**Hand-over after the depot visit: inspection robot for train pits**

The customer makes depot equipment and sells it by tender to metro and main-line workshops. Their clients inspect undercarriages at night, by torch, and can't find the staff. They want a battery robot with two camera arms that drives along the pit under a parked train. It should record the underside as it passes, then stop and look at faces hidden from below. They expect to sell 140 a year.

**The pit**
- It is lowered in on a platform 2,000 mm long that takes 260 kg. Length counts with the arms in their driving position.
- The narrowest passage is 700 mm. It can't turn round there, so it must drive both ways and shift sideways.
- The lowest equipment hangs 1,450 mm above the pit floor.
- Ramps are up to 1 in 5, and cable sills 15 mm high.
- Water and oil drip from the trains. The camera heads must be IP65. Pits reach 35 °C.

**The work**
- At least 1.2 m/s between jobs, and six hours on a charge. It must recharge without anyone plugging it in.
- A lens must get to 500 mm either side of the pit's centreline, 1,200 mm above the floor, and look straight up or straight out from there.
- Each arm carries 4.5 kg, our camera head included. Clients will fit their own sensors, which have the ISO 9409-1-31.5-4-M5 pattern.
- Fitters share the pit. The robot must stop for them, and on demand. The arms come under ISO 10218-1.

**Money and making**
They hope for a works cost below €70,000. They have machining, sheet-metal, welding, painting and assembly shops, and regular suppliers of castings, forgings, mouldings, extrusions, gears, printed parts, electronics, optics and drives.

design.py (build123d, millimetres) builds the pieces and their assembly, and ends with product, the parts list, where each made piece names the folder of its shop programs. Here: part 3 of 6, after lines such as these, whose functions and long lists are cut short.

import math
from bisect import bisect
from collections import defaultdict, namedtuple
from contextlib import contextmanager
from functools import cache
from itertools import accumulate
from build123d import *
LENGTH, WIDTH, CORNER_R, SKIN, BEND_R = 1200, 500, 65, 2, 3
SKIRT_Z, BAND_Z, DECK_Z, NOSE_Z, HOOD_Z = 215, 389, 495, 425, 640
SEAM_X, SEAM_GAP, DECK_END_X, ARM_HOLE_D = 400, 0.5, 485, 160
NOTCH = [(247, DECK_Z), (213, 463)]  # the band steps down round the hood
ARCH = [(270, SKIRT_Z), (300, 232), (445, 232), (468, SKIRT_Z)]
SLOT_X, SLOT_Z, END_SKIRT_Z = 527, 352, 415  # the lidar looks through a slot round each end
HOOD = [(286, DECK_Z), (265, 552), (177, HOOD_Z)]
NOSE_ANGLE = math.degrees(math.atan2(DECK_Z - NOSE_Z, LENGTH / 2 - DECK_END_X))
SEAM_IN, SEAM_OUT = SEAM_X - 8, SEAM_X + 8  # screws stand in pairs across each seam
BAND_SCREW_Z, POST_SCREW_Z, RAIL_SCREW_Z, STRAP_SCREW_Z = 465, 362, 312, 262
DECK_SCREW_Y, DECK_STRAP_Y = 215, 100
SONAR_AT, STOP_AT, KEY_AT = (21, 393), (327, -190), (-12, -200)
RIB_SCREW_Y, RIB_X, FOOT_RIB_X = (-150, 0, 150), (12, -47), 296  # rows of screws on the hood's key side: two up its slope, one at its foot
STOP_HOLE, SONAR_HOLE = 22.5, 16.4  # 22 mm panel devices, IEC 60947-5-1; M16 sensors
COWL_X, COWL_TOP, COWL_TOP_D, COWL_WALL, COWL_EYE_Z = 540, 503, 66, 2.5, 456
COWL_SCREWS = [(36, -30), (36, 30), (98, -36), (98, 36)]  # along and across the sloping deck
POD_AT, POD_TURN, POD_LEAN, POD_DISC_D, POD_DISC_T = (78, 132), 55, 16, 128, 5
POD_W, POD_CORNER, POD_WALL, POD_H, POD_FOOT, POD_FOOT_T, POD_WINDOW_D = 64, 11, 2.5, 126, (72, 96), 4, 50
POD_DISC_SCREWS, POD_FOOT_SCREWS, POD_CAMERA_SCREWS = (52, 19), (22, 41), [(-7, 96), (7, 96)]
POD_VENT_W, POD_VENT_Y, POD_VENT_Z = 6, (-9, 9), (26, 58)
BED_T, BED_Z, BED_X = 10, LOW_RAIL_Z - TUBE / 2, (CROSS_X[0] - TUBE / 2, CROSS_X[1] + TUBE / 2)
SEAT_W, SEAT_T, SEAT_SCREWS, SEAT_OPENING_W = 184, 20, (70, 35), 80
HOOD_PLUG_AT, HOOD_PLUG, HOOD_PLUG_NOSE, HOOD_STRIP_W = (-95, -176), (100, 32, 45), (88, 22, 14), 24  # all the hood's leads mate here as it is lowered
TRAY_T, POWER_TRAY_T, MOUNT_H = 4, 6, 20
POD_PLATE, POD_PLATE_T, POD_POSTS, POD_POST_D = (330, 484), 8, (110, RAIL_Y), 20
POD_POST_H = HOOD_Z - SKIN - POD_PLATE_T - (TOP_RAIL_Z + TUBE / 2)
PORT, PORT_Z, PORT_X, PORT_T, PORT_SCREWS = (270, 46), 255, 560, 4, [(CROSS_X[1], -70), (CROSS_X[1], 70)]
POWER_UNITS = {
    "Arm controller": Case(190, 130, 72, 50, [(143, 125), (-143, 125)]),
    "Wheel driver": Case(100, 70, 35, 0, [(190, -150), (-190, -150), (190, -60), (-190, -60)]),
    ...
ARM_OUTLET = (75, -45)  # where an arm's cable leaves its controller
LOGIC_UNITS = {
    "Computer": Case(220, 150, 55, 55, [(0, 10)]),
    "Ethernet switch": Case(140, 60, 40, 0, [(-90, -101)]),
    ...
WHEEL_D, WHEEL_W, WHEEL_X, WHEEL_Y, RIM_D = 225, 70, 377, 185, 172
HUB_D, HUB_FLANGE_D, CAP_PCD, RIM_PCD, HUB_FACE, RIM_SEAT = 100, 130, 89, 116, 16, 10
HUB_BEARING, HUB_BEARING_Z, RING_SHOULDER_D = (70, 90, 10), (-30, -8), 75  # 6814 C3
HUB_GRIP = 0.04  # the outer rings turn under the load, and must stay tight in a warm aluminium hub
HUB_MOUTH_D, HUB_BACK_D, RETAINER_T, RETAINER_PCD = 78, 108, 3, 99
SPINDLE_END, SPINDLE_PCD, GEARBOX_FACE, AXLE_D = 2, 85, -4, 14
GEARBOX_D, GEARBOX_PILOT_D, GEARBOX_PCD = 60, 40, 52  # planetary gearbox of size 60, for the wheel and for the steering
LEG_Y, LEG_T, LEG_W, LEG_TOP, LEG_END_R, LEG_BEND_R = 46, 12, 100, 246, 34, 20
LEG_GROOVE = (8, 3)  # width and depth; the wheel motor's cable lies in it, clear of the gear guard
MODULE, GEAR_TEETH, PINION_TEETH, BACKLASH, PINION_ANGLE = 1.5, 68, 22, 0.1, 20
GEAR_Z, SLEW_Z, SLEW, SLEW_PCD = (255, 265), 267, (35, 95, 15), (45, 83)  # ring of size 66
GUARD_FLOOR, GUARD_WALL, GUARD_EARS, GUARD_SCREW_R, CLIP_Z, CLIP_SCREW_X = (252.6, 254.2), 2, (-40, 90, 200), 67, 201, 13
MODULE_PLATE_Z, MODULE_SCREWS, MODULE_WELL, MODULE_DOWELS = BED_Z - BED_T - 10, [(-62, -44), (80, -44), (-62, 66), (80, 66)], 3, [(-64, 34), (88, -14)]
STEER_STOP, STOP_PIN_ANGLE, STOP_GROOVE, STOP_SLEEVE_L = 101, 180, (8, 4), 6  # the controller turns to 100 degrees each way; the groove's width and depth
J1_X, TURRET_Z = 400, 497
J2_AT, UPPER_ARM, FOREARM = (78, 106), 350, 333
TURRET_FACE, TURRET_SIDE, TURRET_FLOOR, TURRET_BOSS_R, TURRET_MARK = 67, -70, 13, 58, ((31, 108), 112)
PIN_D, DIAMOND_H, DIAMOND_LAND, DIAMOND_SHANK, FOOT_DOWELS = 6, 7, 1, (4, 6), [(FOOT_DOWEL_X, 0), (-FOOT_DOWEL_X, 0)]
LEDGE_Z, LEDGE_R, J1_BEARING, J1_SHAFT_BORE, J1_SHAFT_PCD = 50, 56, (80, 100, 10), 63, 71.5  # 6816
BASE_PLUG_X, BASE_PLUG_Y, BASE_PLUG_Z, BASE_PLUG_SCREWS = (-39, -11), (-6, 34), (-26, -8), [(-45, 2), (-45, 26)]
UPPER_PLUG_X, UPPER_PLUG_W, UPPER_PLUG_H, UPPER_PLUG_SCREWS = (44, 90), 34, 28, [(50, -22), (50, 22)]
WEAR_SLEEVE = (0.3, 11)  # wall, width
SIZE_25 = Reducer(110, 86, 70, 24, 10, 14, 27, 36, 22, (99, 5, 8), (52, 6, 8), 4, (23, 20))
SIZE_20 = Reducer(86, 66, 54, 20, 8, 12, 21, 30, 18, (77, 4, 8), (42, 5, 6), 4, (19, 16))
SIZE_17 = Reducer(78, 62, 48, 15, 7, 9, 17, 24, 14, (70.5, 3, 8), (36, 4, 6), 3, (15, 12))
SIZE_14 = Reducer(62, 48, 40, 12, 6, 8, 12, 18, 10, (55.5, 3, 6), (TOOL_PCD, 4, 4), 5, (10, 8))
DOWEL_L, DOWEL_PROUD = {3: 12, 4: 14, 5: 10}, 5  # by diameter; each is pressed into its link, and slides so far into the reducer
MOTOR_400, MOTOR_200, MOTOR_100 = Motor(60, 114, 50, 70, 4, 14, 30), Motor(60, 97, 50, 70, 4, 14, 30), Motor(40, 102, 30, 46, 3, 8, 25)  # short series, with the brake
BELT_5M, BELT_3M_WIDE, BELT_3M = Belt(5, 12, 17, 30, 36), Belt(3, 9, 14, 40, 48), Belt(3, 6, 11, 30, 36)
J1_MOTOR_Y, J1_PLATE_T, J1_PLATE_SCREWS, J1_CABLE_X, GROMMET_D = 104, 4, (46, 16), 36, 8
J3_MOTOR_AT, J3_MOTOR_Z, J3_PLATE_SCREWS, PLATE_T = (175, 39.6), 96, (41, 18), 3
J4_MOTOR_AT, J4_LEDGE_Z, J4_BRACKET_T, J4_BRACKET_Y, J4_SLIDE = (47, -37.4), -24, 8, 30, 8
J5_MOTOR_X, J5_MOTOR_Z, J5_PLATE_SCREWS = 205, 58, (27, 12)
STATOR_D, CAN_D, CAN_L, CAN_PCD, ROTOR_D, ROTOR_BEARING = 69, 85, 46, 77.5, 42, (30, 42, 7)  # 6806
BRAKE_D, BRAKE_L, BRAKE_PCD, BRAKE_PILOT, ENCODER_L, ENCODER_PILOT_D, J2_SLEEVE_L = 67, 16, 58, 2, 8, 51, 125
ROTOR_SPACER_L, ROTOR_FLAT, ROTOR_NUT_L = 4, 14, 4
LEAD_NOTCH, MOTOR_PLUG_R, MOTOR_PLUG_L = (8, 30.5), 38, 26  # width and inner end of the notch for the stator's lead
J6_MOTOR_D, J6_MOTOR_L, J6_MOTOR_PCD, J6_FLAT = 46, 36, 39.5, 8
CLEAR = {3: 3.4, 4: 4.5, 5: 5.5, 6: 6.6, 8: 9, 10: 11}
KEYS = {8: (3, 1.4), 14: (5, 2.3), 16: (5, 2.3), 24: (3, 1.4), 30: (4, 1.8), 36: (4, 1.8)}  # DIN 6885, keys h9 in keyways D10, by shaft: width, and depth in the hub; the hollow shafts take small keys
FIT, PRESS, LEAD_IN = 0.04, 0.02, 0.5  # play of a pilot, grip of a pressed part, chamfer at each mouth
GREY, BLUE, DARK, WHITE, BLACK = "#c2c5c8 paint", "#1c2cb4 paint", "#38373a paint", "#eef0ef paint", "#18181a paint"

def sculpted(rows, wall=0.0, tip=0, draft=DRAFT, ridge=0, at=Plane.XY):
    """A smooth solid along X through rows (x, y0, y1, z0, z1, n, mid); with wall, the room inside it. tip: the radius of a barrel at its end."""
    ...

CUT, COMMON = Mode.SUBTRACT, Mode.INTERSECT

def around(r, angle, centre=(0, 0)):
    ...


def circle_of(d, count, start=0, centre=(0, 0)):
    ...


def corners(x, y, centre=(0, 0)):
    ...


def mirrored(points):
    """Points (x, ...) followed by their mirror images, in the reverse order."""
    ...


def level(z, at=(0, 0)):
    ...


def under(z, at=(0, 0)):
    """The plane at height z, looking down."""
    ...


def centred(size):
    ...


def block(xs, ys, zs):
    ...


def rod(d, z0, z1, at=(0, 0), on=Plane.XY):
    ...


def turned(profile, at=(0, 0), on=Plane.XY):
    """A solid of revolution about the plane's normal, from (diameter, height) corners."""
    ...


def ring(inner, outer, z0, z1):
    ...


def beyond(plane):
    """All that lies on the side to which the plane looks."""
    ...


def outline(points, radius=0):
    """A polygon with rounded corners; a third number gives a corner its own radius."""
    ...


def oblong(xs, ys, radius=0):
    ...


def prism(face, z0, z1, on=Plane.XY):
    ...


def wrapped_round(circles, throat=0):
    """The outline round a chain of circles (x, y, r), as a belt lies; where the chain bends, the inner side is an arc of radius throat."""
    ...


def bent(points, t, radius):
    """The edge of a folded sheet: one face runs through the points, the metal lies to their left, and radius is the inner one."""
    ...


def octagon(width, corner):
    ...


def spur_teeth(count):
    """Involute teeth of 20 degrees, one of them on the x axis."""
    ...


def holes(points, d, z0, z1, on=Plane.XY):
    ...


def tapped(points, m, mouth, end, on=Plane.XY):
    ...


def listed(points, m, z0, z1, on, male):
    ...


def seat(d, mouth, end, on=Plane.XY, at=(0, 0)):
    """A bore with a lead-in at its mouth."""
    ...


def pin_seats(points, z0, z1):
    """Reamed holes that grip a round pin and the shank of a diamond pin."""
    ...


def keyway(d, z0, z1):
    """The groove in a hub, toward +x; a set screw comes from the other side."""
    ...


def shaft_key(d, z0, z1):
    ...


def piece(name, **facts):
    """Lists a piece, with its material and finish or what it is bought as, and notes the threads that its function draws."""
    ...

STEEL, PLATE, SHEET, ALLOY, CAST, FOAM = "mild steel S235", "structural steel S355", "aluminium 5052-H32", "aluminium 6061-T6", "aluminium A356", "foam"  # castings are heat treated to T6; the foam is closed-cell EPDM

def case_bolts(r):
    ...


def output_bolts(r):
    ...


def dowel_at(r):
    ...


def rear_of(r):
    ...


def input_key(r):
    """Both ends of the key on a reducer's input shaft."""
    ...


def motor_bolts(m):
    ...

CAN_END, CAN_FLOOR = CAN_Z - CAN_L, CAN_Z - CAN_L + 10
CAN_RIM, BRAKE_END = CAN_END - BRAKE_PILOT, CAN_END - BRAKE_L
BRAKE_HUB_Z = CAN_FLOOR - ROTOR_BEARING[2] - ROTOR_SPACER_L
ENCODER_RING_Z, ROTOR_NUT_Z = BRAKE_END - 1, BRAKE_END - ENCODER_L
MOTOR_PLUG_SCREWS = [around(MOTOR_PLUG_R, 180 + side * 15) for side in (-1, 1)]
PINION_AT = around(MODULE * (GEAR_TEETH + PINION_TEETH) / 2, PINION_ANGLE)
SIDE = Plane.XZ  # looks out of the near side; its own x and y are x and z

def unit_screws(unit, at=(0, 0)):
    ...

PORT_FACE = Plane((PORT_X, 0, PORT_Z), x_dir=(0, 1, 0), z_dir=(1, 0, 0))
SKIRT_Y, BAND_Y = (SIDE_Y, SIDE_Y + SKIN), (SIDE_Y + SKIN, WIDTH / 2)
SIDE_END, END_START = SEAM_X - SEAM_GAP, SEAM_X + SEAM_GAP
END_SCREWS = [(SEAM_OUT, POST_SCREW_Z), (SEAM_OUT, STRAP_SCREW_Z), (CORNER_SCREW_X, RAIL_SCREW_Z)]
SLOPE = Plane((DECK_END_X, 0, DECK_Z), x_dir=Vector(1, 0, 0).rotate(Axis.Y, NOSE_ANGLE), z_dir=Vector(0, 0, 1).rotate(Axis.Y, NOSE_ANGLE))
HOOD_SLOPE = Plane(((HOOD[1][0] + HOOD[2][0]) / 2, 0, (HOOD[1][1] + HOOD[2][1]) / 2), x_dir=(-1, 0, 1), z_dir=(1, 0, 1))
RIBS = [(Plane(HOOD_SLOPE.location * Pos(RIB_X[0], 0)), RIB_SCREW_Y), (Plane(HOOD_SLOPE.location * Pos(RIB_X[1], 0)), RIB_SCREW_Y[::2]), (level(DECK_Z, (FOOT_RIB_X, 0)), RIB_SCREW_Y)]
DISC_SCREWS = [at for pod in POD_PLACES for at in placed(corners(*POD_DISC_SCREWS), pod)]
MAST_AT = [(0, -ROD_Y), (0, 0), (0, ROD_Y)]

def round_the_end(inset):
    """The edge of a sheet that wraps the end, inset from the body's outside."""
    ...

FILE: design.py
@piece("End skirt", material=SHEET, finish=DARK)
def make_end_skirt():
    side = outline([(SEAM_X, ARCH[2][1]), *ARCH[2:], (LENGTH, SKIRT_Z), (LENGTH, SLOT_Z), (SLOT_X, SLOT_Z), (SLOT_X, END_SKIRT_Z), (DECK_END_X - 10, DECK_Z - SKIN), (SEAM_X, DECK_Z - SKIN)])
    with BuildPart() as p:
        add(prism(round_the_end(SKIN), SKIRT_Z, DECK_Z))
        add(prism(side, -WIDTH, WIDTH, SIDE), mode=COMMON)
        holes([*END_SCREWS, (SEAM_OUT, BAND_SCREW_Z)], CLEAR[4], -WIDTH, WIDTH, SIDE)
        add(prism(oblong(centred(PORT[0]), centred(PORT[1]), 8), 0, LENGTH / 2 - PORT_X, PORT_FACE), mode=CUT)
    return p.part


@piece("End band", material=SHEET, finish=WHITE)
def make_end_band():
    """Its upper edge follows the sloping deck, and is cut square to the sheet."""
    with BuildPart() as blank:
        add(prism(round_the_end(0), BAND_Z, DECK_Z))
        add(beyond(SLOPE), mode=CUT)
    plan = prism(oblong(centred(LENGTH), centred(WIDTH), CORNER_R), 0, HOOD_Z)
    outside = [f for f in blank.faces() if plan.shell().distance_to(f.position_at(0.5, 0.5)) < 0.01]
    with BuildPart() as p:
        add([Solid.thicken(face, -SKIN) for face in outside])
        holes([(SEAM_OUT, BAND_SCREW_Z)], CLEAR[4], -WIDTH, WIDTH, SIDE)
    return p.part


def deck_holes(x):
    holes([(x, y) for half in (DECK_SCREW_Y, DECK_STRAP_Y) for y in (-half, half)], CLEAR[4], DECK_Z - SKIN, DECK_Z)


@piece("End deck", material=SHEET, finish=DARK)
def make_end_deck():
    half, r, cos = BAND_Y[0] - 0.2, CORNER_R - SKIN - 0.2, math.cos(math.radians(NOSE_ANGLE))
    nose = LENGTH / 2 - SKIN - 0.2
    with BuildSketch() as plan:  # the slope's outline, true in its own plane
        add(oblong((-200, (nose - r - DECK_END_X) / cos), (-half, half)))
        add(oblong((0, (nose - DECK_END_X) / cos), (-half + r, half - r)))
        with Locations(*[((nose - r - DECK_END_X) / cos, y) for y in centred(2 * (half - r))]):
            Ellipse(r / cos, r)
    with BuildPart() as p:
        add(prism(bent([(LENGTH / 2, NOSE_Z), (DECK_END_X, DECK_Z), (END_START, DECK_Z)], SKIN, BEND_R), -half, half, SIDE))
        add(prism(plan.face(), -100, 100, SLOPE), mode=COMMON)
        holes([(J1_X, 0)], ARM_HOLE_D, DECK_Z - SKIN, DECK_Z)
        deck_holes(SEAM_OUT)
        holes(COWL_SCREWS, CLEAR[3], -SKIN, 0, SLOPE)
        holes([(73, 0)], 24, -SKIN, 0, SLOPE)  # the driving camera's cable
    return p.part


@piece("Hood", material=SHEET, finish=DARK)
def make_hood():
    top = (HOOD_Z - SKIN, HOOD_Z)
    with BuildPart() as p:
        add(prism(bent(mirrored([(SIDE_END, DECK_Z), *HOOD]), SKIN, BEND_R), -BAND_Y[0], BAND_Y[0], SIDE))
        holes(mirrored([(J1_X, 0)]), ARM_HOLE_D, DECK_Z - SKIN, DECK_Z)
        deck_holes(SEAM_IN)
        deck_holes(-SEAM_IN)
        holes(corners(*STOP_AT), STOP_HOLE, DECK_Z - SKIN, DECK_Z)
        holes([(KEY_AT[0], -KEY_AT[1])], STOP_HOLE, -SKIN, 0, HOOD_SLOPE)
        for face, ys in RIBS:
            holes([(0, y) for y in ys], CLEAR[4], -SKIN, 0, face)
        holes(corners(*POD_AT), 30, *top)
        holes(DISC_SCREWS, CLEAR[4], *top)
        holes(MAST_AT, 13, *top)
        holes(corners(*POD_POSTS), CLEAR[6], *top)
    return p.part


@piece("Hood side", material=SHEET, finish=DARK)
def make_hood_side():
    (x0, z0), (x1, z1), lift = *NOTCH, SEAM_GAP
    with BuildPart() as p:
        add(prism(outline(mirrored([(x1 - lift, z1 + lift), (x0 - lift, z0 + lift), (HOOD[0][0], z0 + lift), *((*at, BEND_R + SKIN) for at in HOOD[1:])])), *BAND_Y, SIDE))
    return p.part


@piece("Hood rib", material=SHEET, finish="aluminium")
def make_hood_rib():
    with BuildPart() as p:
        add(prism(oblong((-8, 8), (RIB_SCREW_Y[0] - 15, RIB_SCREW_Y[-1] + 15), 3), -TRAY_T, 0))
        tapped([(0, y) for y in RIB_SCREW_Y], 4, 0, -TRAY_T)
    return p.part


@piece("Seam strap", material=SHEET, finish="aluminium")
def make_seam_strap():
    with BuildPart() as p:
        add(prism(oblong((-15, 15), (-11, 11), 3), -TRAY_T, 0))
        tapped(mirrored([(SEAM_OUT - SEAM_X, 0)]), 4, 0, -TRAY_T)
    return p.part


COWL_EYE = Plane((LENGTH / 2 - 6, 0, COWL_EYE_Z), x_dir=(0, 1, 0), z_dir=(1, 0, 0))


def cowl_skin(wall=0):
    rows = [(NOSE_Z - 4, -62, 62, 486, 600, 4, 545), (COWL_EYE_Z, -58, 58, 490, 592, 3.4, 543), (485, -46, 46, 497, 583, 2.5, COWL_X), (COWL_TOP - 4, -36, 36, COWL_X - 36, COWL_X + 36, 2, COWL_X)]
    return sculpted(rows, wall, draft=0, at=Plane((0, 0, 0), x_dir=(0, 0, 1), z_dir=(1, 0, 0)))


@piece("Nose cowl", material="PA12", finish=WHITE)
def make_nose_cowl():
    with BuildPart() as p:
        add(cowl_skin())
        add(turned([(0, COWL_TOP - 6), (COWL_TOP_D, COWL_TOP - 6), (COWL_TOP_D, COWL_TOP - 1), (COWL_TOP_D - 2, COWL_TOP), (0, COWL_TOP)], (COWL_X, 0)))
        add(cowl_skin(COWL_WALL).cut(beyond(SLOPE.offset(3).reverse())), mode=CUT)
        add([rod(9, 1, 10, at, SLOPE) for at in COWL_SCREWS])
        add(prism(oblong((22, 105), (-22, 22), 12), -1, 4, SLOPE), mode=CUT)
        add(rod(32, -12, 0, on=COWL_EYE))
        add(beyond(SLOPE.reverse()), mode=CUT)
        holes([(0, 0)], 22.3, -30, 0, COWL_EYE)
        holes([(0, 0)], 31, 0, 20, COWL_EYE)
        holes(COWL_SCREWS, 2.3, 0, 9, SLOPE)
    return p.part


# ======== Scanner pods

POD_BORE = POD_W - 2 * POD_WALL
POD_PLAY, GLAND_M, GLAND_H, GLAND_WAYS, DRAIN_W = 1, 20, 18, {5: (0, 3), 3: (0, -3)}, 6  # the gland passes the camera's two leads


def pod_inside(play=0):
    return octagon(POD_BORE - play, POD_CORNER - POD_WALL * 0.6)


@piece("Pod plate", material=ALLOY, finish="aluminium")
def make_pod_plate():
    with BuildPart() as p:
        add(prism(oblong(centred(POD_PLATE[0]), centred(POD_PLATE[1]), 10), 0, POD_PLATE_T))
        holes(corners(*POD_AT), 30, 0, POD_PLATE_T)
        add([prism(oblong(xs, (-52, 52), 15), 0, POD_PLATE_T) for xs in ((-135, -35), (35, 135))], mode=CUT)
        holes(corners(*POD_POSTS), CLEAR[6], 0, POD_PLATE_T)
        tapped(DISC_SCREWS, 4, POD_PLATE_T, 0)
        tapped(MAST_AT, 12, POD_PLATE_T, 0)
        tapped(unit_screws(LOGIC_UNITS["Hood socket"], HOOD_PLUG_AT), 4, 0, POD_PLATE_T)
    return p.part


@piece("Pod post", material=ALLOY, finish="aluminium")
def make_pod_post():
    with BuildPart() as p:
        add(rod(POD_POST_D, 0, POD_POST_H))
        tapped([(0, 0)], 6, 0, 18)
        tapped([(0, 0)], 6, POD_POST_H, POD_POST_H - 18)
    return p.part


@piece("Pod disc", material=SHEET, finish=WHITE)
def make_pod_disc():
    """Bedded on sealing compound, it shuts the hood under the pod; the leads pass through a gland."""
    with BuildPart() as p:
        add(rod(POD_DISC_D, 0, POD_DISC_T))
        tapped([(0, 0)], GLAND_M, POD_DISC_T, 0)
        holes(corners(*POD_DISC_SCREWS), CLEAR[4], 0, POD_DISC_T)
        tapped(corners(*POD_FOOT_SCREWS), 4, POD_DISC_T, 0)
    return p.part


@piece("Pod foot", material=SHEET, finish=WHITE)
def make_pod_foot():
    """The camera goes in and out through it, and water that comes in by the vents leaves by its slit."""
    with BuildPart() as p:
        add(prism(oblong(centred(POD_FOOT[0] + 4), centred(POD_FOOT[1]), 4), 0, POD_FOOT_T))
        add(prism(oblong(centred(48), centred(POD_BORE + 0.4), 8), 0, POD_FOOT_T), mode=CUT)
        add(block((0, POD_FOOT[0]), centred(DRAIN_W), (0, POD_FOOT_T)), mode=CUT)
        holes(corners(*POD_FOOT_SCREWS), CLEAR[4], 0, POD_FOOT_T)
    return p.part


@piece("Pod tube", material="aluminium 6063-T6", finish=WHITE)
def make_pod_tube():
    with BuildPart() as p:
        add(prism(octagon(POD_W, POD_CORNER) - pod_inside(), -20, POD_H))
        add(beyond(Plane(Rot(0, -POD_LEAN, 0) * under(0).location)), mode=CUT)
        add([prism(Face(wrapped_round([(y, z, POD_VENT_W / 2) for z in POD_VENT_Z])), -POD_W, POD_W, Plane.YZ) for y in POD_VENT_Y], mode=CUT)
        holes(POD_CAMERA_SCREWS, CLEAR[3], -POD_W, POD_W, SIDE)
    return p.part

@piece("Pod cap", material=ALLOY, finish=WHITE)
def make_pod_cap():
    with BuildPart() as p:
        add(prism(octagon(POD_W, POD_CORNER), 0, 4))
        add(prism(pod_inside(POD_PLAY), -3, 0))
        holes([(0, 0)], POD_WINDOW_D - 8, -3, 4)
        holes([(0, 0)], POD_WINDOW_D + 0.2, 2, 4)
    return p.part


# ======== Wheel module

AXLE = Plane((0, 0, WHEEL_D / 2), x_dir=(1, 0, 0), z_dir=(0, -1, 0))  # looks outboard
SLEW_SCREWS, SLEW_RING_SCREWS = circle_of(SLEW_PCD[0], 8, 22.5), circle_of(SLEW_PCD[1], 8)
STEER_SCREWS, STOP_PIN = circle_of(GEARBOX_PCD, 4, PINION_ANGLE + 45, PINION_AT), around(SLEW_PCD[1] / 2, STOP_PIN_ANGLE)
GROOVE_SWEEP = STEER_STOP - math.degrees((STOP_GROOVE[0] - 7) / SLEW_PCD[1])  # the head of an M4 screw runs in it
SPINDLE_SCREWS, GEARBOX_SCREWS = circle_of(SPINDLE_PCD, 4), circle_of(GEARBOX_PCD, 4, 45)
GUARD_SCREWS = [around(GUARD_SCREW_R, angle) for angle in GUARD_EARS]
CLIP = Plane((0, LEG_Y + LEG_T, CLIP_Z), x_dir=(1, 0, 0), z_dir=(0, 1, 0))
PINION_Z, PINION_SCREW_Z = (GEAR_Z[0], GEAR_Z[1] + 1, GEAR_Z[1] + 10), GEAR_Z[1] + 6
STEER_SHAFT_D, PINION_HUB_D, CAP_BOSS_D, CAP_Z = 16, 28, 26, (0.5, HUB_FACE + 11)


@piece("Module plate", material=PLATE, finish=BLACK)
def make_module_plate():
    z = (MODULE_PLATE_Z, BED_Z - BED_T)
    with BuildPart() as p:
        add(prism(oblong((-76, 100), (-56, 78), 10), *z))
        holes([(0, 0)], 66, *z)
        seat(SLEW[1] + FIT, z[0], SLEW_Z + SLEW[2])
        holes([PINION_AT], GEARBOX_PILOT_D + FIT, *z)
        holes(STEER_SCREWS, CLEAR[5], *z)
        tapped(SLEW_RING_SCREWS, 4, SLEW_Z + SLEW[2], z[1])
        holes(MODULE_SCREWS, CLEAR[8], *z)
        holes(MODULE_SCREWS, 14, z[0], z[0] + MODULE_WELL)
        pin_seats(MODULE_DOWELS, *z)
        tapped(GUARD_SCREWS, 4, *z)
    return p.part


def steering_blank(teeth):
    c, pilot, top = LEAD_IN, SLEW[0] - FIT, SLEW_Z + 4
    return turned([(24, LEG_TOP), (64, LEG_TOP), (64, GEAR_Z[0]), (teeth, GEAR_Z[0]), (teeth, GEAR_Z[1]), (60, GEAR_Z[1]), (60, SLEW_Z), (pilot, SLEW_Z), (pilot, top - c), (pilot - 2 * c, top), (24, top)])


@piece("Steering gear", material="steel C45", finish="blackened steel")
def make_steering_gear():
    """The ends of the groove in its upper face stop the steering before the leg meets the skirt."""
    with BuildPart() as p:
        add(steering_blank(MODULE * (GEAR_TEETH - 4)))
        add(prism(spur_teeth(GEAR_TEETH) - Face(Wire.make_circle(40)), *GEAR_Z))
        holes(SLEW_SCREWS, CLEAR[4], LEG_TOP, SLEW_Z)
        add(block((-5, 5), (0, 40), (LEG_TOP, LEG_TOP + 8)), mode=CUT)  # way for the wheel motor's cable
        with BuildSketch(level(GEAR_Z[1])):
            SlotArc(Edge.make_three_point_arc(*(around(SLEW_PCD[1] / 2, STOP_PIN_ANGLE + k * GROOVE_SWEEP) for k in (-1, 0, 1))), STOP_GROOVE[0])
        extrude(amount=-STOP_GROOVE[1], mode=CUT)
    return p.part


def pinion_blank(teeth):
    (low, high, top), bore = PINION_Z, STEER_SHAFT_D + FIT
    return turned([(bore, low), (teeth, low), (teeth, high), (PINION_HUB_D, high), (PINION_HUB_D, top - LEAD_IN), (PINION_HUB_D - 1, top), (STEER_SHAFT_D + 1, top), (bore, top - LEAD_IN)])


@piece("Steering pinion", material="steel C45", finish="blackened steel")
def make_steering_pinion():
    with BuildPart() as p:
        add(pinion_blank(PINION_HUB_D + 1))
        add(prism(spur_teeth(PINION_TEETH) - Face(Wire.make_circle(12)), *PINION_Z[:2]))
        keyway(STEER_SHAFT_D, *PINION_Z[::2])
        tapped([(0, PINION_SCREW_Z)], 4, -PINION_HUB_D / 2, 1 - STEER_SHAFT_D / 2, Plane.YZ)
    return p.part


def guard_cup(wall, floor, corner):
    with BuildPart() as p:
        plan = Face(wrapped_round([(0, 0, MODULE * GEAR_TEETH / 2 + 3.5 + wall), (*PINION_AT, GEARBOX_PCD / 2 + 5.5 + wall)]))
        extrude(plan.moved(Pos(0, 0, MODULE_PLATE_Z)), MODULE_PLATE_Z - floor, dir=(0, 0, -1), taper=1)
        fillet(p.edges().group_by(Axis.Z)[0], corner)
    return p.part


def guard_room():
    return guard_cup(0, GUARD_FLOOR[1], 1)


@piece("Gear guard", material="ABS", finish="black plastic")
def make_gear_guard():
    """Keeps fingers and grit out of the steering gears."""
    top = (MODULE_PLATE_Z - GUARD_WALL, MODULE_PLATE_Z)
    with BuildPart() as p:
        add(guard_cup(GUARD_WALL, GUARD_FLOOR[0], 2.8))
        add([prism(oblong((50, GUARD_SCREW_R + 7), (-8, 8), 3).moved(Rot(0, 0, angle)), *top) for angle in GUARD_EARS])
        add(guard_room(), mode=CUT)
        holes([(0, 0)], 67, *GUARD_FLOOR)
        holes(GUARD_SCREWS, CLEAR[4], *top)
    return p.part


@piece("Wheel leg", material=STEEL, finish=BLACK)
def make_wheel_leg():
    half, back = LEG_W / 2, LEG_Y + LEG_T
    with BuildPart() as p:
        add(prism(bent([(back, WHEEL_D / 2 - half), (back, LEG_TOP), (-LEG_END_R, LEG_TOP)], LEG_T, LEG_BEND_R), -half, half, Plane.YZ))
        add(prism(outline(mirrored([(half, 100), (half, 10), (LEG_END_R - 10, -LEG_END_R, 8)])), 0, LEG_TOP), mode=COMMON)
        add(prism(Face(wrapped_round([(0, 0, half), (0, 200, half)])), -100, 100, AXLE), mode=COMMON)
        holes(SLEW_SCREWS, CLEAR[4], LEG_TOP - LEG_T, LEG_TOP)
        add(prism(Face(wrapped_round([(0, y, LEG_GROOVE[0] / 2) for y in (0, LEG_Y)])), LEG_TOP - LEG_GROOVE[1], LEG_TOP + 1), mode=CUT)
        seat(HUB_BEARING[0] + FIT, -LEG_Y, -back, AXLE)
        holes(SPINDLE_SCREWS, CLEAR[6], -LEG_Y, -back, AXLE)
        tapped([(CLIP_SCREW_X, 0)], 4, 0, -LEG_T, CLIP)
    return p.part


@piece("Spindle", material="steel C45", finish="blackened steel")
def make_spindle():
    c, d, bore, foot = LEAD_IN, HUB_BEARING[0], GEARBOX_D + 1, -LEG_Y - 4
    with BuildPart() as p:
        add(turned([(bore + 2 * c, foot), (d - 2 * c, foot), (d, foot + c), (d, -LEG_Y), (LEG_W - 2, -LEG_Y), (LEG_W - 2, -LEG_Y + 9), (RING_SHOULDER_D, -LEG_Y + 9), (RING_SHOULDER_D, HUB_BEARING_Z[0]),
                    (d, HUB_BEARING_Z[0]), (d, SPINDLE_END - c), (d - 2 * c, SPINDLE_END), (GEARBOX_PILOT_D + FIT, SPINDLE_END), (GEARBOX_PILOT_D + FIT, GEARBOX_FACE), (bore, GEARBOX_FACE), (bore, foot + c)]))
        holes(GEARBOX_SCREWS, CLEAR[5], GEARBOX_FACE, SPINDLE_END)
        tapped(SPINDLE_SCREWS, 6, -LEG_Y, -LEG_Y + 9)
    return p.part


SPACER_Z, LIP_D = (HUB_BEARING_Z[0] + HUB_BEARING[2], HUB_BEARING_Z[1]), HUB_BEARING[1] - 4
RETAINER_Z, RETAINER_SCREWS = (HUB_BEARING_Z[0] - RETAINER_T, HUB_BEARING_Z[0]), circle_of(RETAINER_PCD, 6, 50)


@piece("Inner spacer", material=ALLOY, finish="aluminium")
def make_inner_spacer():
    with BuildPart() as p:
        add(ring(HUB_BEARING[0] + 0.1, RING_SHOULDER_D, *SPACER_Z))
    return p.part


@piece("Outer spacer", material=ALLOY, finish="aluminium")
def make_outer_spacer():
    with BuildPart() as p:
        add(ring(LIP_D - 2, HUB_BEARING[1] - 0.12, *SPACER_Z))
    return p.part


@piece("Clamp ring", material=STEEL, finish="zinc steel")
def make_clamp_ring():
    with BuildPart() as p:
        add(ring(CAP_BOSS_D + 2, RING_SHOULDER_D, SPINDLE_END, SPINDLE_END + 4))
        holes(GEARBOX_SCREWS, CLEAR[5], SPINDLE_END, SPINDLE_END + 4)
    return p.part


@piece("Bearing retainer", material=STEEL, finish="zinc steel")
def make_bearing_retainer():
    with BuildPart() as p:
        add(ring(LIP_D - 1, HUB_BACK_D + 2, *RETAINER_Z))
        holes(RETAINER_SCREWS, CLEAR[3], *RETAINER_Z)
    return p.part


@piece("Hub", material=ALLOY, finish=BLACK)
def make_hub():
    """Both bearings go in from the back, against the wall that takes the drive cap's screws."""
    c, race, mouth, back, shoulder = LEAD_IN, HUB_BEARING[1] - HUB_GRIP, HUB_MOUTH_D + FIT, HUB_BEARING_Z[0], HUB_BEARING_Z[1] + HUB_BEARING[2]
    with BuildPart() as p:
        add(turned([(race + 2 * c, back), (HUB_BACK_D, back), (HUB_BACK_D, 0), (HUB_FLANGE_D, 0), (HUB_FLANGE_D, RIM_SEAT), (HUB_D, RIM_SEAT), (HUB_D, HUB_FACE - c), (HUB_D - 2 * c, HUB_FACE),
                    (mouth + 2 * c, HUB_FACE), (mouth, HUB_FACE - c), (mouth, shoulder), (race, shoulder), (race, back + c)]))
        tapped(RETAINER_SCREWS, 3, back, back + 10)
        tapped(circle_of(CAP_PCD, 6), 5, HUB_FACE, HUB_FACE - 13)
        tapped(circle_of(RIM_PCD, 6, 20), 6, RIM_SEAT, 0)
    return p.part


@piece("Drive cap", material="steel C45", finish=BLACK)
def make_drive_cap():
    pilot, step, face, (foot, top) = HUB_MOUTH_D, HUB_FACE - 2, HUB_FACE + 7, CAP_Z
    with BuildPart() as p:
        add(turned([(AXLE_D + FIT, foot + LEAD_IN), (AXLE_D + 1, foot), (CAP_BOSS_D, foot), (CAP_BOSS_D, step), (pilot - 1, step), (pilot, step + LEAD_IN), (pilot, HUB_FACE), (HUB_D, HUB_FACE), (HUB_D, face - 1),
                    (HUB_D - 2, face), (66, face), (56, top), (AXLE_D + FIT, top)]))
        keyway(AXLE_D, *CAP_Z)
        holes(circle_of(CAP_PCD, 6), CLEAR[5], HUB_FACE, face)
    return p.part


RIM_PROFILE = [(HUB_D + 0.1, RIM_SEAT), (154, RIM_SEAT), (162, 6), (164, -33), (RIM_D, -33), (RIM_D, 33), (163, 33), (158, 27), (134, HUB_FACE), (HUB_D + 0.1, HUB_FACE)]


@piece("Rim", material=CAST, finish="#2a2425 paint")
def make_rim():
    with BuildPart() as p:
        add(turned(RIM_PROFILE))
        holes(circle_of(RIM_PCD, 6, 20), CLEAR[6], RIM_SEAT, HUB_FACE)
    return p.part


# ======== Bought parts, modelled simply to their sizes

HEADS = {"ISO4762": {3: (5.5, 3), 4: (7, 4), 5: (8.5, 5), 6: (10, 6), 8: (13, 8), 10: (16, 10)}, "ISO7380": {3: (5.7, 1.65), 4: (7.6, 2.2), 6: (10.5, 3.3)}}
SCREW_NAMES = {"ISO4762": "Cap screw", "ISO7380": "Button screw", "ISO10642": "Countersunk screw", "ISO4026": "Set screw"}
BRIGHT_SCREWS = ("Cap screw M5x16", "Cap screw M6x16")  # on the wheels' faces
CAP, BUTTON, SUNK, GRUB = SCREW_NAMES


@cache
def make_screw(kind, m, length):
    key = {3: 2, 4: 2.5, 5: 3, 6: 4, 8: 6, 10: 8}[m]
    d, top = HEADS.get(kind, {}).get(m, (m, 0))
    head = {CAP: [(m, 0), (d, 0), (d, 0.9 * top), (d - 0.2 * top, top)], BUTTON: [(m, 0), (d, 0), (d, 0.15 * top), (0.8 * d, 0.65 * top), (0.45 * d, top)], SUNK: [(m, -0.62 * m), (2.24 * m, 0)], GRUB: [(m, 0)]}[kind]
    with BuildPart() as p:
        add(turned([(0, -length), (0.76 * m, -length), (m, 0.12 * m - length), *head, (0, top)]))
        add(prism(outline(circle_of(key * (0.85 if kind == GRUB else 1.15), 6)), top - 0.4 * m, top), mode=CUT)
    return p.part


def sealing_screw(m, length):
    @piece(f"Sealing screw M{m}x{length}", bought=f"button-head sealing screw M{m}x{length}, stainless, with an O-ring under its head", grams=round(0.0062 * m**2 * (length + m), 1), finish="stainless steel")
    def make():
        listed([(0, 0)], m, 0, -length, Plane.XY, male=True)
        return make_screw(BUTTON, m, length)

    return make


make_sealing_3x8, make_sealing_4x12, make_sealing_4x20 = sealing_screw(3, 8), sealing_screw(4, 12), sealing_screw(4, 20)


@cache
def make_dowel(d, length):
    with BuildPart() as p:
        add(turned([(0, 0), (0.8 * d, 0), (d, 0.1 * d), (d, length - 0.1 * d), (0.8 * d, length), (0, length)]))
    return p.part


@piece("Diamond pin", bought="diamond locating pin DIN 6321 C 6x7, hardened and ground", grams=1.6, finish="steel")
def make_diamond_pin():
    """Its head is relieved to two narrow lands, which give the hole 0.1 each way along x."""
    r, land, (d, length) = PIN_D / 2, DIAMOND_LAND / 2, DIAMOND_SHANK
    with BuildPart() as p:
        add(turned([(0, -length), (d - 1, -length), (d, 1 - length), (d, 0), (PIN_D, 0), (PIN_D, DIAMOND_H - 2), (PIN_D - 1, DIAMOND_H), (0, DIAMOND_H)]))
        add([prism(outline([(side * x, y) for x, y in ((land, r), (0.9 * r, 0), (land, -r), (PIN_D, -r), (PIN_D, r))]), 0, DIAMOND_H) for side in (-1, 1)], mode=CUT)
    return p.part


@piece("Tapping screw", bought="TAPPING 2.9x9.5")
def make_tapping_screw():
    with BuildPart() as p:
        add(turned([(0, -9.5), (2.9, -7.5), (2.9, 0), (5.6, 0), (5.6, 1.2), (3.6, 2.2), (0, 2.2)]))
    return p.part


def output_profile(r, play=0):
    """Output flange with the inner race of the crossed-roller bearing, and the flexible cup behind it."""
    d, cup = r.output + play, rear_of(r) + 4 - play / 2
    return [(d, 0), (d, -5), (d + 5, -7.5), (d, -10), (d, cup)]


def reducer_case(r):
    rear, flange = rear_of(r), -r.front - r.thick
    spigot = [(STATOR_D, rear), (STATOR_D, rear - 0.8), (STATOR_D - 2.4, rear - 0.8), (STATOR_D - 2.4, rear - 3), (STATOR_D, rear - 3), (STATOR_D, rear - 4), (r.shaft + 0.06, rear - 4)] if r is SIZE_25 else [(r.shaft + 0.06, rear)]
    inside = output_profile(r, 0.06)
    with BuildPart() as p:
        add(turned([(inside[0][0], -3), (r.body - 1, -3), (r.body, -3.5), (r.body, -r.front), (r.flange, -r.front), (r.flange, flange), (r.body, flange), (r.body, rear + 0.5), (r.body - 1, rear), *spigot,
                    (r.shaft + 0.06, inside[-1][1]), *inside[:0:-1]]))
        holes(case_bolts(r), CLEAR[r.case_bolts[1]], -r.front, flange)
        if r is SIZE_25:
            tapped(circle_of(CAN_PCD, 4, 45), 4, rear, rear + 11)
        if r is SIZE_14:
            tapped(circle_of(J6_MOTOR_PCD, 4, 45), 3, rear, rear + 3.9)
    return p.part


def web_of(r):
    return min(r.front - 1, 14)


def reducer_output(r):
    outside, bore = output_profile(r), r.sleeve[0] + FIT
    collar = [(bore, -2), (bore + 9.1, -2), (bore + 9.1, 0)] if r is SIZE_17 else [(bore, 0)]
    with BuildPart() as p:
        add(turned([*collar, (r.output - 1, 0), (r.output, -0.5), *outside[1:], (r.output - 2, outside[-1][1]), (r.output - 2, -web_of(r)), (bore, -web_of(r))]))
        tapped(output_bolts(r), r.output_bolts[1], 0, 1 - web_of(r) if r is not SIZE_14 else -9)
        holes(dowel_at(r), r.dowel + FIT, 0, -DOWEL_PROUD - 1)
    return p.part


def wave_generator(r):
    cam, top = rear_of(r) + 4, -web_of(r) - 0.05
    with BuildPart() as p:
        add(turned([(r.bore, top), (r.shaft, top), (r.shaft, cam + r.rear / 2), (r.output - 2.06, cam + r.rear / 2), (r.output - 2.06, cam), (r.shaft, cam), (r.shaft, rear_of(r) - r.stub + 0.5),
                    (r.shaft - 1, rear_of(r) - r.stub), (r.bore, rear_of(r) - r.stub)]))
        if r.shaft in KEYS:
            shaft_key(r.shaft, *input_key(r))
        else:
            add(block((J6_FLAT, r.shaft), centred(r.shaft), (rear_of(r), rear_of(r) - r.stub)), mode=CUT)
    return p.part


def shaft_seal(d, seat_d, z0, z1):
    """Its rubber case is 0.2 over the seat; the sprung lip is drawn as fitted."""
    outer = seat_d + 0.2
    with BuildPart() as p:
        add(turned([(d + 2, z1), (outer, z1), (outer, z0), (outer - 3, z0), (outer - 3, z1 - 1.5), (d + 4, z1 - 1.5), (d + 3, z0), (d, z0), (d, z0 + 1)]))
    return p.part


def motor_rotor_profile(m, play=0):
    """Shaft, magnet drum, brake disc and encoder disc."""
    d, drum, disc, end = m.shaft + play / 10, 0.5 * m.square + play, 0.75 * m.square + play, -m.length
    at = lambda share, side: share * end + side * play / 20
    return [(0, m.reach), (d - 1, m.reach), (d, m.reach - 0.5), (d, at(0.12, 1)), (drum, at(0.12, 1)), (drum, at(0.55, -1)), (d, at(0.55, -1)), (d, at(0.68, 1)), (disc, at(0.68, 1)), (disc, at(0.72, -1)), (d, at(0.72, -1)),
            (d, at(0.88, 1)), (drum, at(0.88, 1)), (drum, at(0.9, -1)), (0, at(0.9, -1))]


def motor_body(square, front, length):
    """Stator, brake and encoder cap of a servo motor, back from front; the keyed socket looks along +x."""
    cap = front - 0.82 * length
    add(prism(oblong(centred(square), centred(square), 3), front - 8, front))
    add(prism(octagon(square, square / 6), front - 0.6 * length, front - 8))
    add(prism(octagon(square - 2, square / 5), cap, front - 0.6 * length))
    add(turned([(0, cap), (0.8 * square, cap), (0.8 * square, front - length + 2), (0.8 * square - 4, front - length), (0, front - length)]))
    add(block((0, square / 2 - 1), (-6, 6), (cap - 12, cap)))


def motor_case(m):
    with BuildPart() as p:
        motor_body(m.square, 0, m.length)
        add(rod(m.pilot, 0, 2.5))
        add(turned(motor_rotor_profile(m, 0.6)), mode=CUT)
        tapped(motor_bolts(m), m.thread, 0, -8)
    return p.part


def motor_rotor(m):
    with BuildPart() as p:
        add(turned(motor_rotor_profile(m)))
        shaft_key(m.shaft, m.reach - 18, m.reach - 2)
    return p.part


def pulley_r(belt, teeth):
    return belt.pitch * (teeth / (2 * math.pi) - 0.12)


def pulley(belt, teeth, bore, flanges=(-1, 1)):
    """A flanged timing pulley about z = 0, with a keyway, and a set screw through its rim."""
    r, half, land = pulley_r(belt, teeth), belt.flange / 2, belt.width / 2 + 1
    step, deep = 360 / teeth, 0.38 * belt.pitch
    with BuildPart() as p:
        add(prism(outline([around(r - depth, step * (k + share)) for k in range(teeth) for share, depth in ((-0.3, 0), (-0.17, deep), (0.17, deep), (0.3, 0))]), -land, land))
        add([rod(2 * r + 4, side * land, side * half) for side in flanges])
        holes([(0, 0)], bore + FIT, -half, half)
        keyway(bore, -half, half)
        tapped([(0, 0)], 3, -r - 1, 0.5 - bore / 2, Plane.YZ)
    return p.part


def timing_belt(belt, span):
    """From the driven pulley at the origin to the motor's along x."""
    # Only the belt's back is drawn, without its teeth
    loop = lambda more: Face(wrapped_round([(0, 0, pulley_r(belt, belt.driven) + more), (span, 0, pulley_r(belt, belt.driver) + more)]))
    with BuildPart() as p:
        add(prism(loop(0.4 * belt.pitch) - loop(0), *centred(belt.width)))
    return p.part


def race(size, outer):
    """One ring of a deep-groove bearing; the outer one carries the balls and seals."""
    bore, d, width = size
    split = bore + 0.3 * (d - bore)
    ridge = lambda play: [(split + play, 0), (split + play, 0.3 * width), (split + play + 2, 0.5 * width), (split + play, 0.7 * width), (split + play, width)]
    with BuildPart() as p:
        add(turned([(d, 0), (d - 4.5, 0), (d - 4.5, 0.3), (split + 0.06, 0.3), *ridge(0.06)[1:4], (split + 0.06, width - 0.3), (d - 4.5, width - 0.3), (d - 4.5, width), (d, width)] if outer else [(bore, 0), *ridge(0), (bore, width)]))
    return p.part


def plain(profile):
    with BuildPart() as p:
        add(turned(profile))
    return p.part


def disc(inner, outer, z0, z1):
    return plain([(inner, z0), (outer, z0), (outer, z1), (inner, z1)])


def bought(name, what, grams, finish, build, **more):
    return piece(name, bought=what, grams=grams, finish=finish, **more)(build)


def reducer(name, r, what, grams):
    what = f"strain wave reducer {what}, high-torque series, {'keyed' if r.shaft in KEYS else 'flatted'} hollow shaft, with crossed-roller output bearing"
    return (bought(f"{name} case", what, round(0.5 * grams), "steel", lambda: reducer_case(r)), bought(f"{name} output", what, round(0.24 * grams), "steel", lambda: reducer_output(r)),
            bought(f"{name} wave generator", what, round(0.15 * grams), "steel", lambda: wave_generator(r)))


def lip_seal(name, r):
    return bought(name, f"shaft seal {r.body}x{r.body + 10}x4", 6, "black rubber", lambda: shaft_seal(r.body, r.body + 10, -6, -2), material="rubber NBR")


TURN_COUNTING = "17-bit safety-rated absolute encoder with Wiegand multi-turn counter"  # counts without power


def servo(watts, m, grams):
    what = f"servo motor 48 V {watts} W IP65 with 24 V brake and {TURN_COUNTING}, keyed shaft, tapped flange"
    return bought(f"Motor {watts} W", what, round(0.75 * grams), BLACK, lambda: motor_case(m)), bought(f"Motor {watts} W rotor", what, round(0.25 * grams), "steel", lambda: motor_rotor(m))


def bearing(number, size, grams, suffix="2RS"):
    what = f"ball bearing {number}-{suffix} {size[0]}x{size[1]}x{size[2]}"
    return bought(f"Bearing {number} inner", what, round(0.4 * grams), "steel", lambda: race(size, False)), bought(f"Bearing {number} outer", what, round(0.6 * grams), "steel", lambda: race(size, True))


def pulleys(name, belt, motor, r):
    """The reducer's pulley guides the belt. The motor's is open at its free end: the slackened belt is hung on the first and slid onto it endwise."""
    what = lambda teeth, bore: f"timing pulley HTD {belt.pitch}M, {teeth} teeth, bore {bore} with keyway"
    return (bought(f"{name} motor pulley", what(belt.driver, motor.shaft) + ", one flange", 12 * belt.pitch, "aluminium", lambda: pulley(belt, belt.driver, motor.shaft, flanges=(1,))),
            bought(f"{name} reducer pulley", what(belt.driven, r.shaft), 12 * belt.pitch, "aluminium", lambda: pulley(belt, belt.driven, r.shaft)))


def belt_of(name, belt, span):
    teeth = round(2 * span / belt.pitch + (belt.driver + belt.driven) / 2)  # the nearest stock length; the motor is set to suit
    return bought(name, f"timing belt HTD {teeth * belt.pitch}-{belt.pitch}M-{belt.width}", round(span * belt.width * belt.pitch / 350), "black rubber", lambda: timing_belt(belt, span), material="rubber CR")


make_j1_case, make_j1_output, make_j1_wave = reducer("J1 reducer", SIZE_25, "size 25, 100:1", 1900)
make_j2_case, make_j2_output, make_j2_wave = reducer("J2 reducer", SIZE_25, "size 25, 120:1", 1900)
make_j3_case, make_j3_output, make_j3_wave = reducer("J3 reducer", SIZE_20, "size 20, 100:1", 1000)
make_j45_case, make_j45_output, make_j45_wave = reducer("Wrist reducer", SIZE_17, "size 17, 80:1", 680)
make_j6_case, make_j6_output, make_j6_wave = reducer("J6 reducer", SIZE_14, "size 14, 80:1", 380)
make_j2_seal, make_j3_seal, make_j45_seal, make_j6_seal = lip_seal("J2 seal", SIZE_25), lip_seal("J3 seal", SIZE_20), lip_seal("Wrist seal", SIZE_17), lip_seal("J6 seal", SIZE_14)
J1_TRACK_D = J1_BEARING[0] + 2 * WEAR_SLEEVE[0]
make_wear_sleeve = bought("Wear sleeve", "stainless shaft wear sleeve 80 x 11, wall 0.3", 7, "stainless steel", lambda: disc(J1_BEARING[0] - PRESS, J1_TRACK_D, 0, WEAR_SLEEVE[1]))
make_motor_400, make_rotor_400 = servo(400, MOTOR_400, 1600)
make_motor_200, make_rotor_200 = servo(200, MOTOR_200, 1250)
make_motor_100, make_rotor_100 = servo(100, MOTOR_100, 620)
make_6816_inner, make_6816_outer = bearing(6816, J1_BEARING, 150)
make_6814_inner, make_6814_outer = bearing(6814, HUB_BEARING, 135, "2RS C3")
make_6806_inner, make_6806_outer = bearing(6806, ROTOR_BEARING, 26)
make_j1_driver, make_j1_driven = pulleys("J1", BELT_5M, MOTOR_400, SIZE_25)
make_j3_driver, make_j3_driven = pulleys("J3", BELT_3M_WIDE, MOTOR_200, SIZE_20)
make_j45_driver, make_j45_driven = pulleys("Wrist", BELT_3M, MOTOR_100, SIZE_17)
make_j1_belt, make_j3_belt = belt_of("J1 belt", BELT_5M, J1_MOTOR_Y), belt_of("J3 belt", BELT_3M_WIDE, math.dist(J3_MOTOR_AT, (UPPER_ARM, 0)))
make_j4_belt, make_j5_belt = belt_of("J4 belt", BELT_3M, -J4_MOTOR_AT[1]), belt_of("J5 belt", BELT_3M, FOREARM - J5_MOTOR_X)


@piece("J1 seal", bought="shaft seal 80x100x7 with dust lip", grams=30, finish="black rubber", material="rubber NBR")
def make_j1_seal():
    d, outer = J1_TRACK_D, J1_BEARING[1] + 0.2
    with BuildPart() as p:
        add(turned([(d, 7), (outer, 7), (outer, 0), (outer - 3, 0), (outer - 3, 5.5), (d + 4.5, 5.5), (d + 3.5, 1.5), (d, 1.5), (d, 2.5), (d + 2, 5.5), (d, 6.5)]))
    return p.part


FRAMELESS, BRAKE = "frameless servo motor 48 V 400 W, 1.27 Nm, 69 x 31, with axial lead", "power-off brake 24 V 8 W, 2 Nm, pilot 67, bore 30 with flat"
ENCODER = "17-bit safety-rated absolute ring encoder 5 V with Wiegand multi-turn counter, pilot 51, bore 30 with flat"
make_stator = bought("J2 stator", FRAMELESS, 350, "copper", lambda: disc(49, STATOR_D, CAN_FLOOR, CAN_FLOOR + 31))
make_magnets = bought("J2 magnet ring", FRAMELESS, 65, "steel", lambda: disc(ROTOR_D + FIT, 48, CAN_FLOOR + 5, CAN_FLOOR + 25))


def flatted_hub(d, top, t, hub_d, end):
    """A disc on a hub, whose bore has a flat."""
    with BuildPart() as p:
        add(turned([(0, top), (d, top), (d, top - t), (hub_d, top - t), (hub_d, end), (0, end)]))
        add(rod(ROTOR_BEARING[0] + FIT, top, end).cut(beyond(Plane.YZ.offset(ROTOR_FLAT + FIT / 2))), mode=CUT)
    return p.part


make_brake_disc = bought("J2 brake disc", BRAKE, 40, "steel", lambda: flatted_hub(48, BRAKE_HUB_Z, 4, 35, ENCODER_RING_Z + ROTOR_SPACER_L))
make_encoder_ring = bought("J2 encoder ring", ENCODER, 12, "steel", lambda: flatted_hub(44, ENCODER_RING_Z, 3, 34, ROTOR_NUT_Z))


@piece("J2 brake", bought=BRAKE, grams=260, finish="blackened steel")
def make_brake():
    recess, face = ENCODER_PILOT_D + FIT, BRAKE_HUB_Z - 4.2
    with BuildPart() as p:
        add(turned([(49, CAN_END), (BRAKE_D, CAN_END), (BRAKE_D, BRAKE_END), (recess, BRAKE_END), (recess, BRAKE_END + BRAKE_PILOT), (36, BRAKE_END + BRAKE_PILOT), (36, face), (49, face)]))
        holes(circle_of(BRAKE_PCD, 3, 90), CLEAR[3], CAN_END, BRAKE_END)
    return p.part


@piece("J2 encoder", bought=ENCODER, grams=30, finish="green plastic")
def make_encoder():
    top, reader, back = BRAKE_END + BRAKE_PILOT - 0.2, ENCODER_RING_Z - 3.6, BRAKE_END - 7
    with BuildPart() as p:
        add(turned([(45, top), (ENCODER_PILOT_D, top), (ENCODER_PILOT_D, BRAKE_END), (66, BRAKE_END), (66, back), (35, back), (35, reader), (45, reader)]))
        holes(circle_of(BRAKE_PCD, 3, 90), CLEAR[3], BRAKE_END, back)
    return p.part


@piece("J2 rotor nut", bought="thin slotted lock nut M30x1, self-locking", grams=15, finish="blackened steel")
def make_rotor_nut():
    z = (ROTOR_NUT_Z, ROTOR_NUT_Z - ROTOR_NUT_L)
    with BuildPart() as p:
        add(rod(40, *z))
        add([block((18, 21), (-2, 2), z).moved(Rot(0, 0, angle)) for angle in range(45, 360, 90)], mode=CUT)
        tapped([(0, 0)], ROTOR_BEARING[0], *z)
    return p.part


@piece("J2 motor plug", bought="keyed three-pole connector pair 48 V 30 A, flanged", grams=8, finish="yellow plastic")
def make_motor_plug():
    with BuildPart() as p:
        add([block((-MOTOR_PLUG_R - 4, 4 - MOTOR_PLUG_R), centred(13), (CAN_RIM, CAN_RIM - MOTOR_PLUG_L)), block((-MOTOR_PLUG_R - 2, 4 - MOTOR_PLUG_R), centred(27), (CAN_RIM, CAN_RIM - 2))])
        holes(MOTOR_PLUG_SCREWS, CLEAR[3], CAN_RIM, CAN_RIM - 2)
    return p.part


@piece("Base plug", bought="keyed modular connector pair 48 V with latches: five motor modules to 20 A, two for signals, one screened for Ethernet", grams=60, finish="grey plastic")
def make_base_plug():
    with BuildPart() as p:
        add([block(BASE_PLUG_X, BASE_PLUG_Y, BASE_PLUG_Z), block((BASE_PLUG_X[0] - 10, BASE_PLUG_X[0]), (BASE_PLUG_Y[0] + 3, BASE_PLUG_Y[1] - 3), (-SEAT_T - 3, -SEAT_T))])
        holes(BASE_PLUG_SCREWS, CLEAR[3], -SEAT_T - 3, -SEAT_T)
    return p.part


@piece("Upper arm plug", bought="keyed modular connector pair 48 V with latches: four motor modules of 10 A, one screened for Ethernet", grams=50, finish="grey plastic")
def make_upper_plug():
    with BuildPart() as p:
        add([block(UPPER_PLUG_X, centred(UPPER_PLUG_W), (0, UPPER_PLUG_H)), block((UPPER_PLUG_X[0], UPPER_PLUG_X[0] + 12), centred(UPPER_PLUG_W + 20), (0, 3))])
        holes(UPPER_PLUG_SCREWS, CLEAR[3], 0, 3)
    return p.part


# Diameter and place of each cable in the J1 sleeve; they spread to twice as wide in the seal above it
J1_WAYS = [*((5, at) for at in circle_of(13, 6)), (3, (0, -1.6)), (3, (0, 1.6))]


@piece("Harness seal", bought="split multi-cable sealing insert 50 IP65, for six cables of 5 and two of 3", grams=28, finish="black rubber", material="rubber EPDM")
def make_harness_seal():
    """Its two lips shut the cored hole in the turret's floor, so that the arm holds the pressure of its leak test."""
    with BuildPart() as p:
        add(turned([(0, 3), (49, 3), (53, 6), (49.5, 7.5), (53, 10.5), (49.5, 12), (49.5, TURRET_FLOOR), (56, TURRET_FLOOR), (56, TURRET_FLOOR + 2), (0, TURRET_FLOOR + 2)]))
        for d, (x, y) in J1_WAYS:
            holes([(2 * x, 2 * y)], d, 0, TURRET_FLOOR + 2)
    return p.part


@piece("J2 O-ring", bought="ORING 66x1.5")
def make_o_ring():
    with BuildPart() as p:
        Torus(33.75, 0.75)
    return p.part


J6_MOTOR, J6_MOTOR_Z = f"hollow-shaft servo motor 48 V 50 W with 24 V brake and {TURN_COUNTING}", rear_of(SIZE_14)


def j6_rotor_profile(play=0):
    front, end = J6_MOTOR_Z - 0.5 * (not play), J6_MOTOR_Z - J6_MOTOR_L
    return [(22 + play, front), (22 + play, front - 4), (30 + play, front - 4), (30 + play, end + 14), (18 + play / 10, end + 14), (18 + play / 10, end + 9), (30 + play, end + 9), (30 + play, end + 7), (18 + play / 10, end + 7), (18 + play / 10, end)]


@piece("J6 motor", bought=J6_MOTOR, grams=230, finish=BLACK)
def make_j6_motor():
    with BuildPart() as p:
        add(rod(J6_MOTOR_D, J6_MOTOR_Z, J6_MOTOR_Z - J6_MOTOR_L))
        add(turned([(0, J6_MOTOR_Z), (22.6, J6_MOTOR_Z), (22.6, J6_MOTOR_Z - 4.47), (30.6, J6_MOTOR_Z - 4.47), *((d, z + k) for (d, z), k in zip(j6_rotor_profile(0.6)[3:], (-0.03, -0.03, 0.3, 0.3, -0.3, -0.3, 0))),
                    (0, J6_MOTOR_Z - J6_MOTOR_L)]), mode=CUT)
        holes(circle_of(J6_MOTOR_PCD, 4, 45), CLEAR[3], J6_MOTOR_Z, J6_MOTOR_Z - J6_MOTOR_L)
        holes(circle_of(J6_MOTOR_PCD, 4, 45), 6, J6_MOTOR_Z - 27, J6_MOTOR_Z - J6_MOTOR_L)
    return p.part


@piece("J6 rotor", bought=J6_MOTOR, grams=70, finish="steel")
def make_j6_rotor():
    """It slides onto the reducer's input shaft by hand: the flat carries the torque, and retaining compound keeps the fit from fretting."""
    r = SIZE_14
    with BuildPart() as p:
        add(turned([*j6_rotor_profile(), (r.bore, J6_MOTOR_Z - J6_MOTOR_L), (r.bore, J6_MOTOR_Z - 0.5)]))
        add(rod(r.shaft + FIT, J6_MOTOR_Z, J6_MOTOR_Z - r.stub).cut(beyond(Plane.YZ.offset(J6_FLAT + FIT / 2))), mode=CUT)
    return p.part


WHEEL_MOTOR = "servo gear motor 48 V 400 W, planetary gearbox 25:1 of size 60 for 40 Nm rated and 64 Nm peak, with 24 V brake and encoder"
STEER_MOTOR = f"servo gear motor 48 V 100 W, planetary gearbox 40:1 of size 60 for 1300 N radial at 30 mm, with 24 V brake and {TURN_COUNTING}"
WHEEL_MOTOR_Z, WHEEL_MOTOR_L, STEER_GEARBOX_L, STEER_MOTOR_L = -LEG_Y - LEG_T - 8, MOTOR_400.length, 64, MOTOR_100.length


def carrier_profile(d, face, reach, play=0):
    """Output shaft and planet carrier of a gearbox whose face lies at z = face."""
    k = play / 2
    return [(0, face + reach), (d - 1, face + reach), (d + play, face + reach - 0.5), (d + play, face - 12 + k), (2.6 * d + play, face - 12 + k), (2.6 * d + play, face - 26 - k), (0, face - 26 - k)]


@piece("Wheel motor", bought=WHEEL_MOTOR, grams=2600, finish=BLACK)
def make_wheel_motor():
    with BuildPart() as p:
        add([rod(GEARBOX_D, GEARBOX_FACE, WHEEL_MOTOR_Z), rod(GEARBOX_PILOT_D, GEARBOX_FACE, GEARBOX_FACE + 3)])
        motor_body(60, WHEEL_MOTOR_Z, WHEEL_MOTOR_L)
        add(turned(carrier_profile(AXLE_D, GEARBOX_FACE, 30, 0.06)), mode=CUT)
        tapped(GEARBOX_SCREWS, 5, GEARBOX_FACE, GEARBOX_FACE - 10)
    return p.part


@piece("Wheel motor shaft", bought=WHEEL_MOTOR, grams=160, finish="steel")
def make_wheel_motor_shaft():
    with BuildPart() as p:
        add(turned(carrier_profile(AXLE_D, GEARBOX_FACE, 30)))
        shaft_key(AXLE_D, GEARBOX_FACE + 5, GEARBOX_FACE + 29)
    return p.part

STEER_REACH = BED_Z - BED_T - PINION_Z[0]


@piece("Steering motor", bought=STEER_MOTOR, grams=1600, finish=BLACK)
def make_steering_motor():
    with BuildPart() as p:
        add([rod(GEARBOX_D, 0, -STEER_GEARBOX_L), rod(GEARBOX_PILOT_D, 0, 3)])
        motor_body(40, -STEER_GEARBOX_L, STEER_MOTOR_L)
        add(turned(carrier_profile(STEER_SHAFT_D, 0, STEER_REACH, 0.06)), mode=CUT)
        tapped(circle_of(GEARBOX_PCD, 4, 45), 5, 0, -11)
    return p.part


@piece("Steering motor shaft", bought=STEER_MOTOR, grams=220, finish="steel")
def make_steering_shaft():
    """At the 50 Nm peak the teeth push with 1040 N, 30 from the gearbox: 78 MPa of bending."""
    with BuildPart() as p:
        add(turned(carrier_profile(STEER_SHAFT_D, 0, STEER_REACH)))
        shaft_key(STEER_SHAFT_D, STEER_REACH - 19, STEER_REACH - 1)
    return p.part


SLEWING_RING = "crossed-roller slewing ring 35x95x15, sealed"


def slew_split(play):
    return [(63 + play, 0), (63 + play, 4), (69 + play, 7.5), (63 + play, 11), (63 + play, SLEW[2])]


@piece("Slewing ring inner", bought=SLEWING_RING, grams=240, finish="steel")
def make_slew_inner():
    with BuildPart() as p:
        add(turned([(SLEW[0], 0), *slew_split(0), (SLEW[0], SLEW[2])]))
        tapped(SLEW_SCREWS, 4, 0, SLEW[2])
    return p.part


@piece("Slewing ring outer", bought=SLEWING_RING, grams=380, finish="steel")
def make_slew_outer():
    with BuildPart() as p:
        add(turned([(SLEW[1], 0), *slew_split(0.06), (SLEW[1], SLEW[2])]))
        holes(SLEW_RING_SCREWS, CLEAR[4], 0, SLEW[2])
        holes(SLEW_RING_SCREWS, 8, 0, 4.4)
    return p.part


@piece("Tyre", bought="solid rubber tyre 225x70, 60 Shore A", grams=1300, finish="black rubber", material="rubber NR")
def make_tyre():
    """The tyres are the only springs, so that the cameras settle fast; each gives 2 under its load, which keeps all four down on a floor that is 4 out of true."""
    with BuildPart() as p:
        add(ring(RIM_D + 0.1, WHEEL_D, *centred(WHEEL_W)))
        fillet([e for e in p.edges().filter_by(GeomType.CIRCLE) if e.radius > RIM_D / 2 + 1], 14)
    return p.part


TERMINAL_H = 8


def unit_box(unit):
    """A cased unit on two lugs, finned on top, with its terminal strip along the middle."""
    half = unit.length / 2
    with BuildPart() as p:
        add(prism(oblong((-half - 12, half + 12), centred(unit.width), 3), 0, 3))
        add(prism(oblong((-half, half), centred(unit.width), 3), 3, unit.height))
        add(block((-half + 4, half - 4), (-7, 7), (unit.height, unit.height + TERMINAL_H)))
        for y in range(14, unit.width // 2 - 2, 9):
            add([block((-half + 4, half - 4), (side * y, side * (y + 2)), (unit.height, unit.height + 4)) for side in (-1, 1)])
        holes(unit_screws(unit), CLEAR[4], 0, 3)
    return p.part


UNITS = {**POWER_UNITS, **LOGIC_UNITS}


def cased(name, what, grams, finish):
    return bought(name, what, grams, finish, lambda: unit_box(UNITS[name]))


@piece("Arm controller", bought="six-axis servo controller 48 V, 40 A peak, with 24 V brake outputs, brake release inputs, safe torque off, and safely limited position and speed", grams=3200, finish="aluminium")
def make_arm_controller():
    unit = UNITS["Arm controller"]
    with BuildPart() as p:
        add(unit_box(unit))
        add([rod(26, unit.height, unit.height + TERMINAL_H, at) for at in mirrored([ARM_OUTLET])])
    return p.part
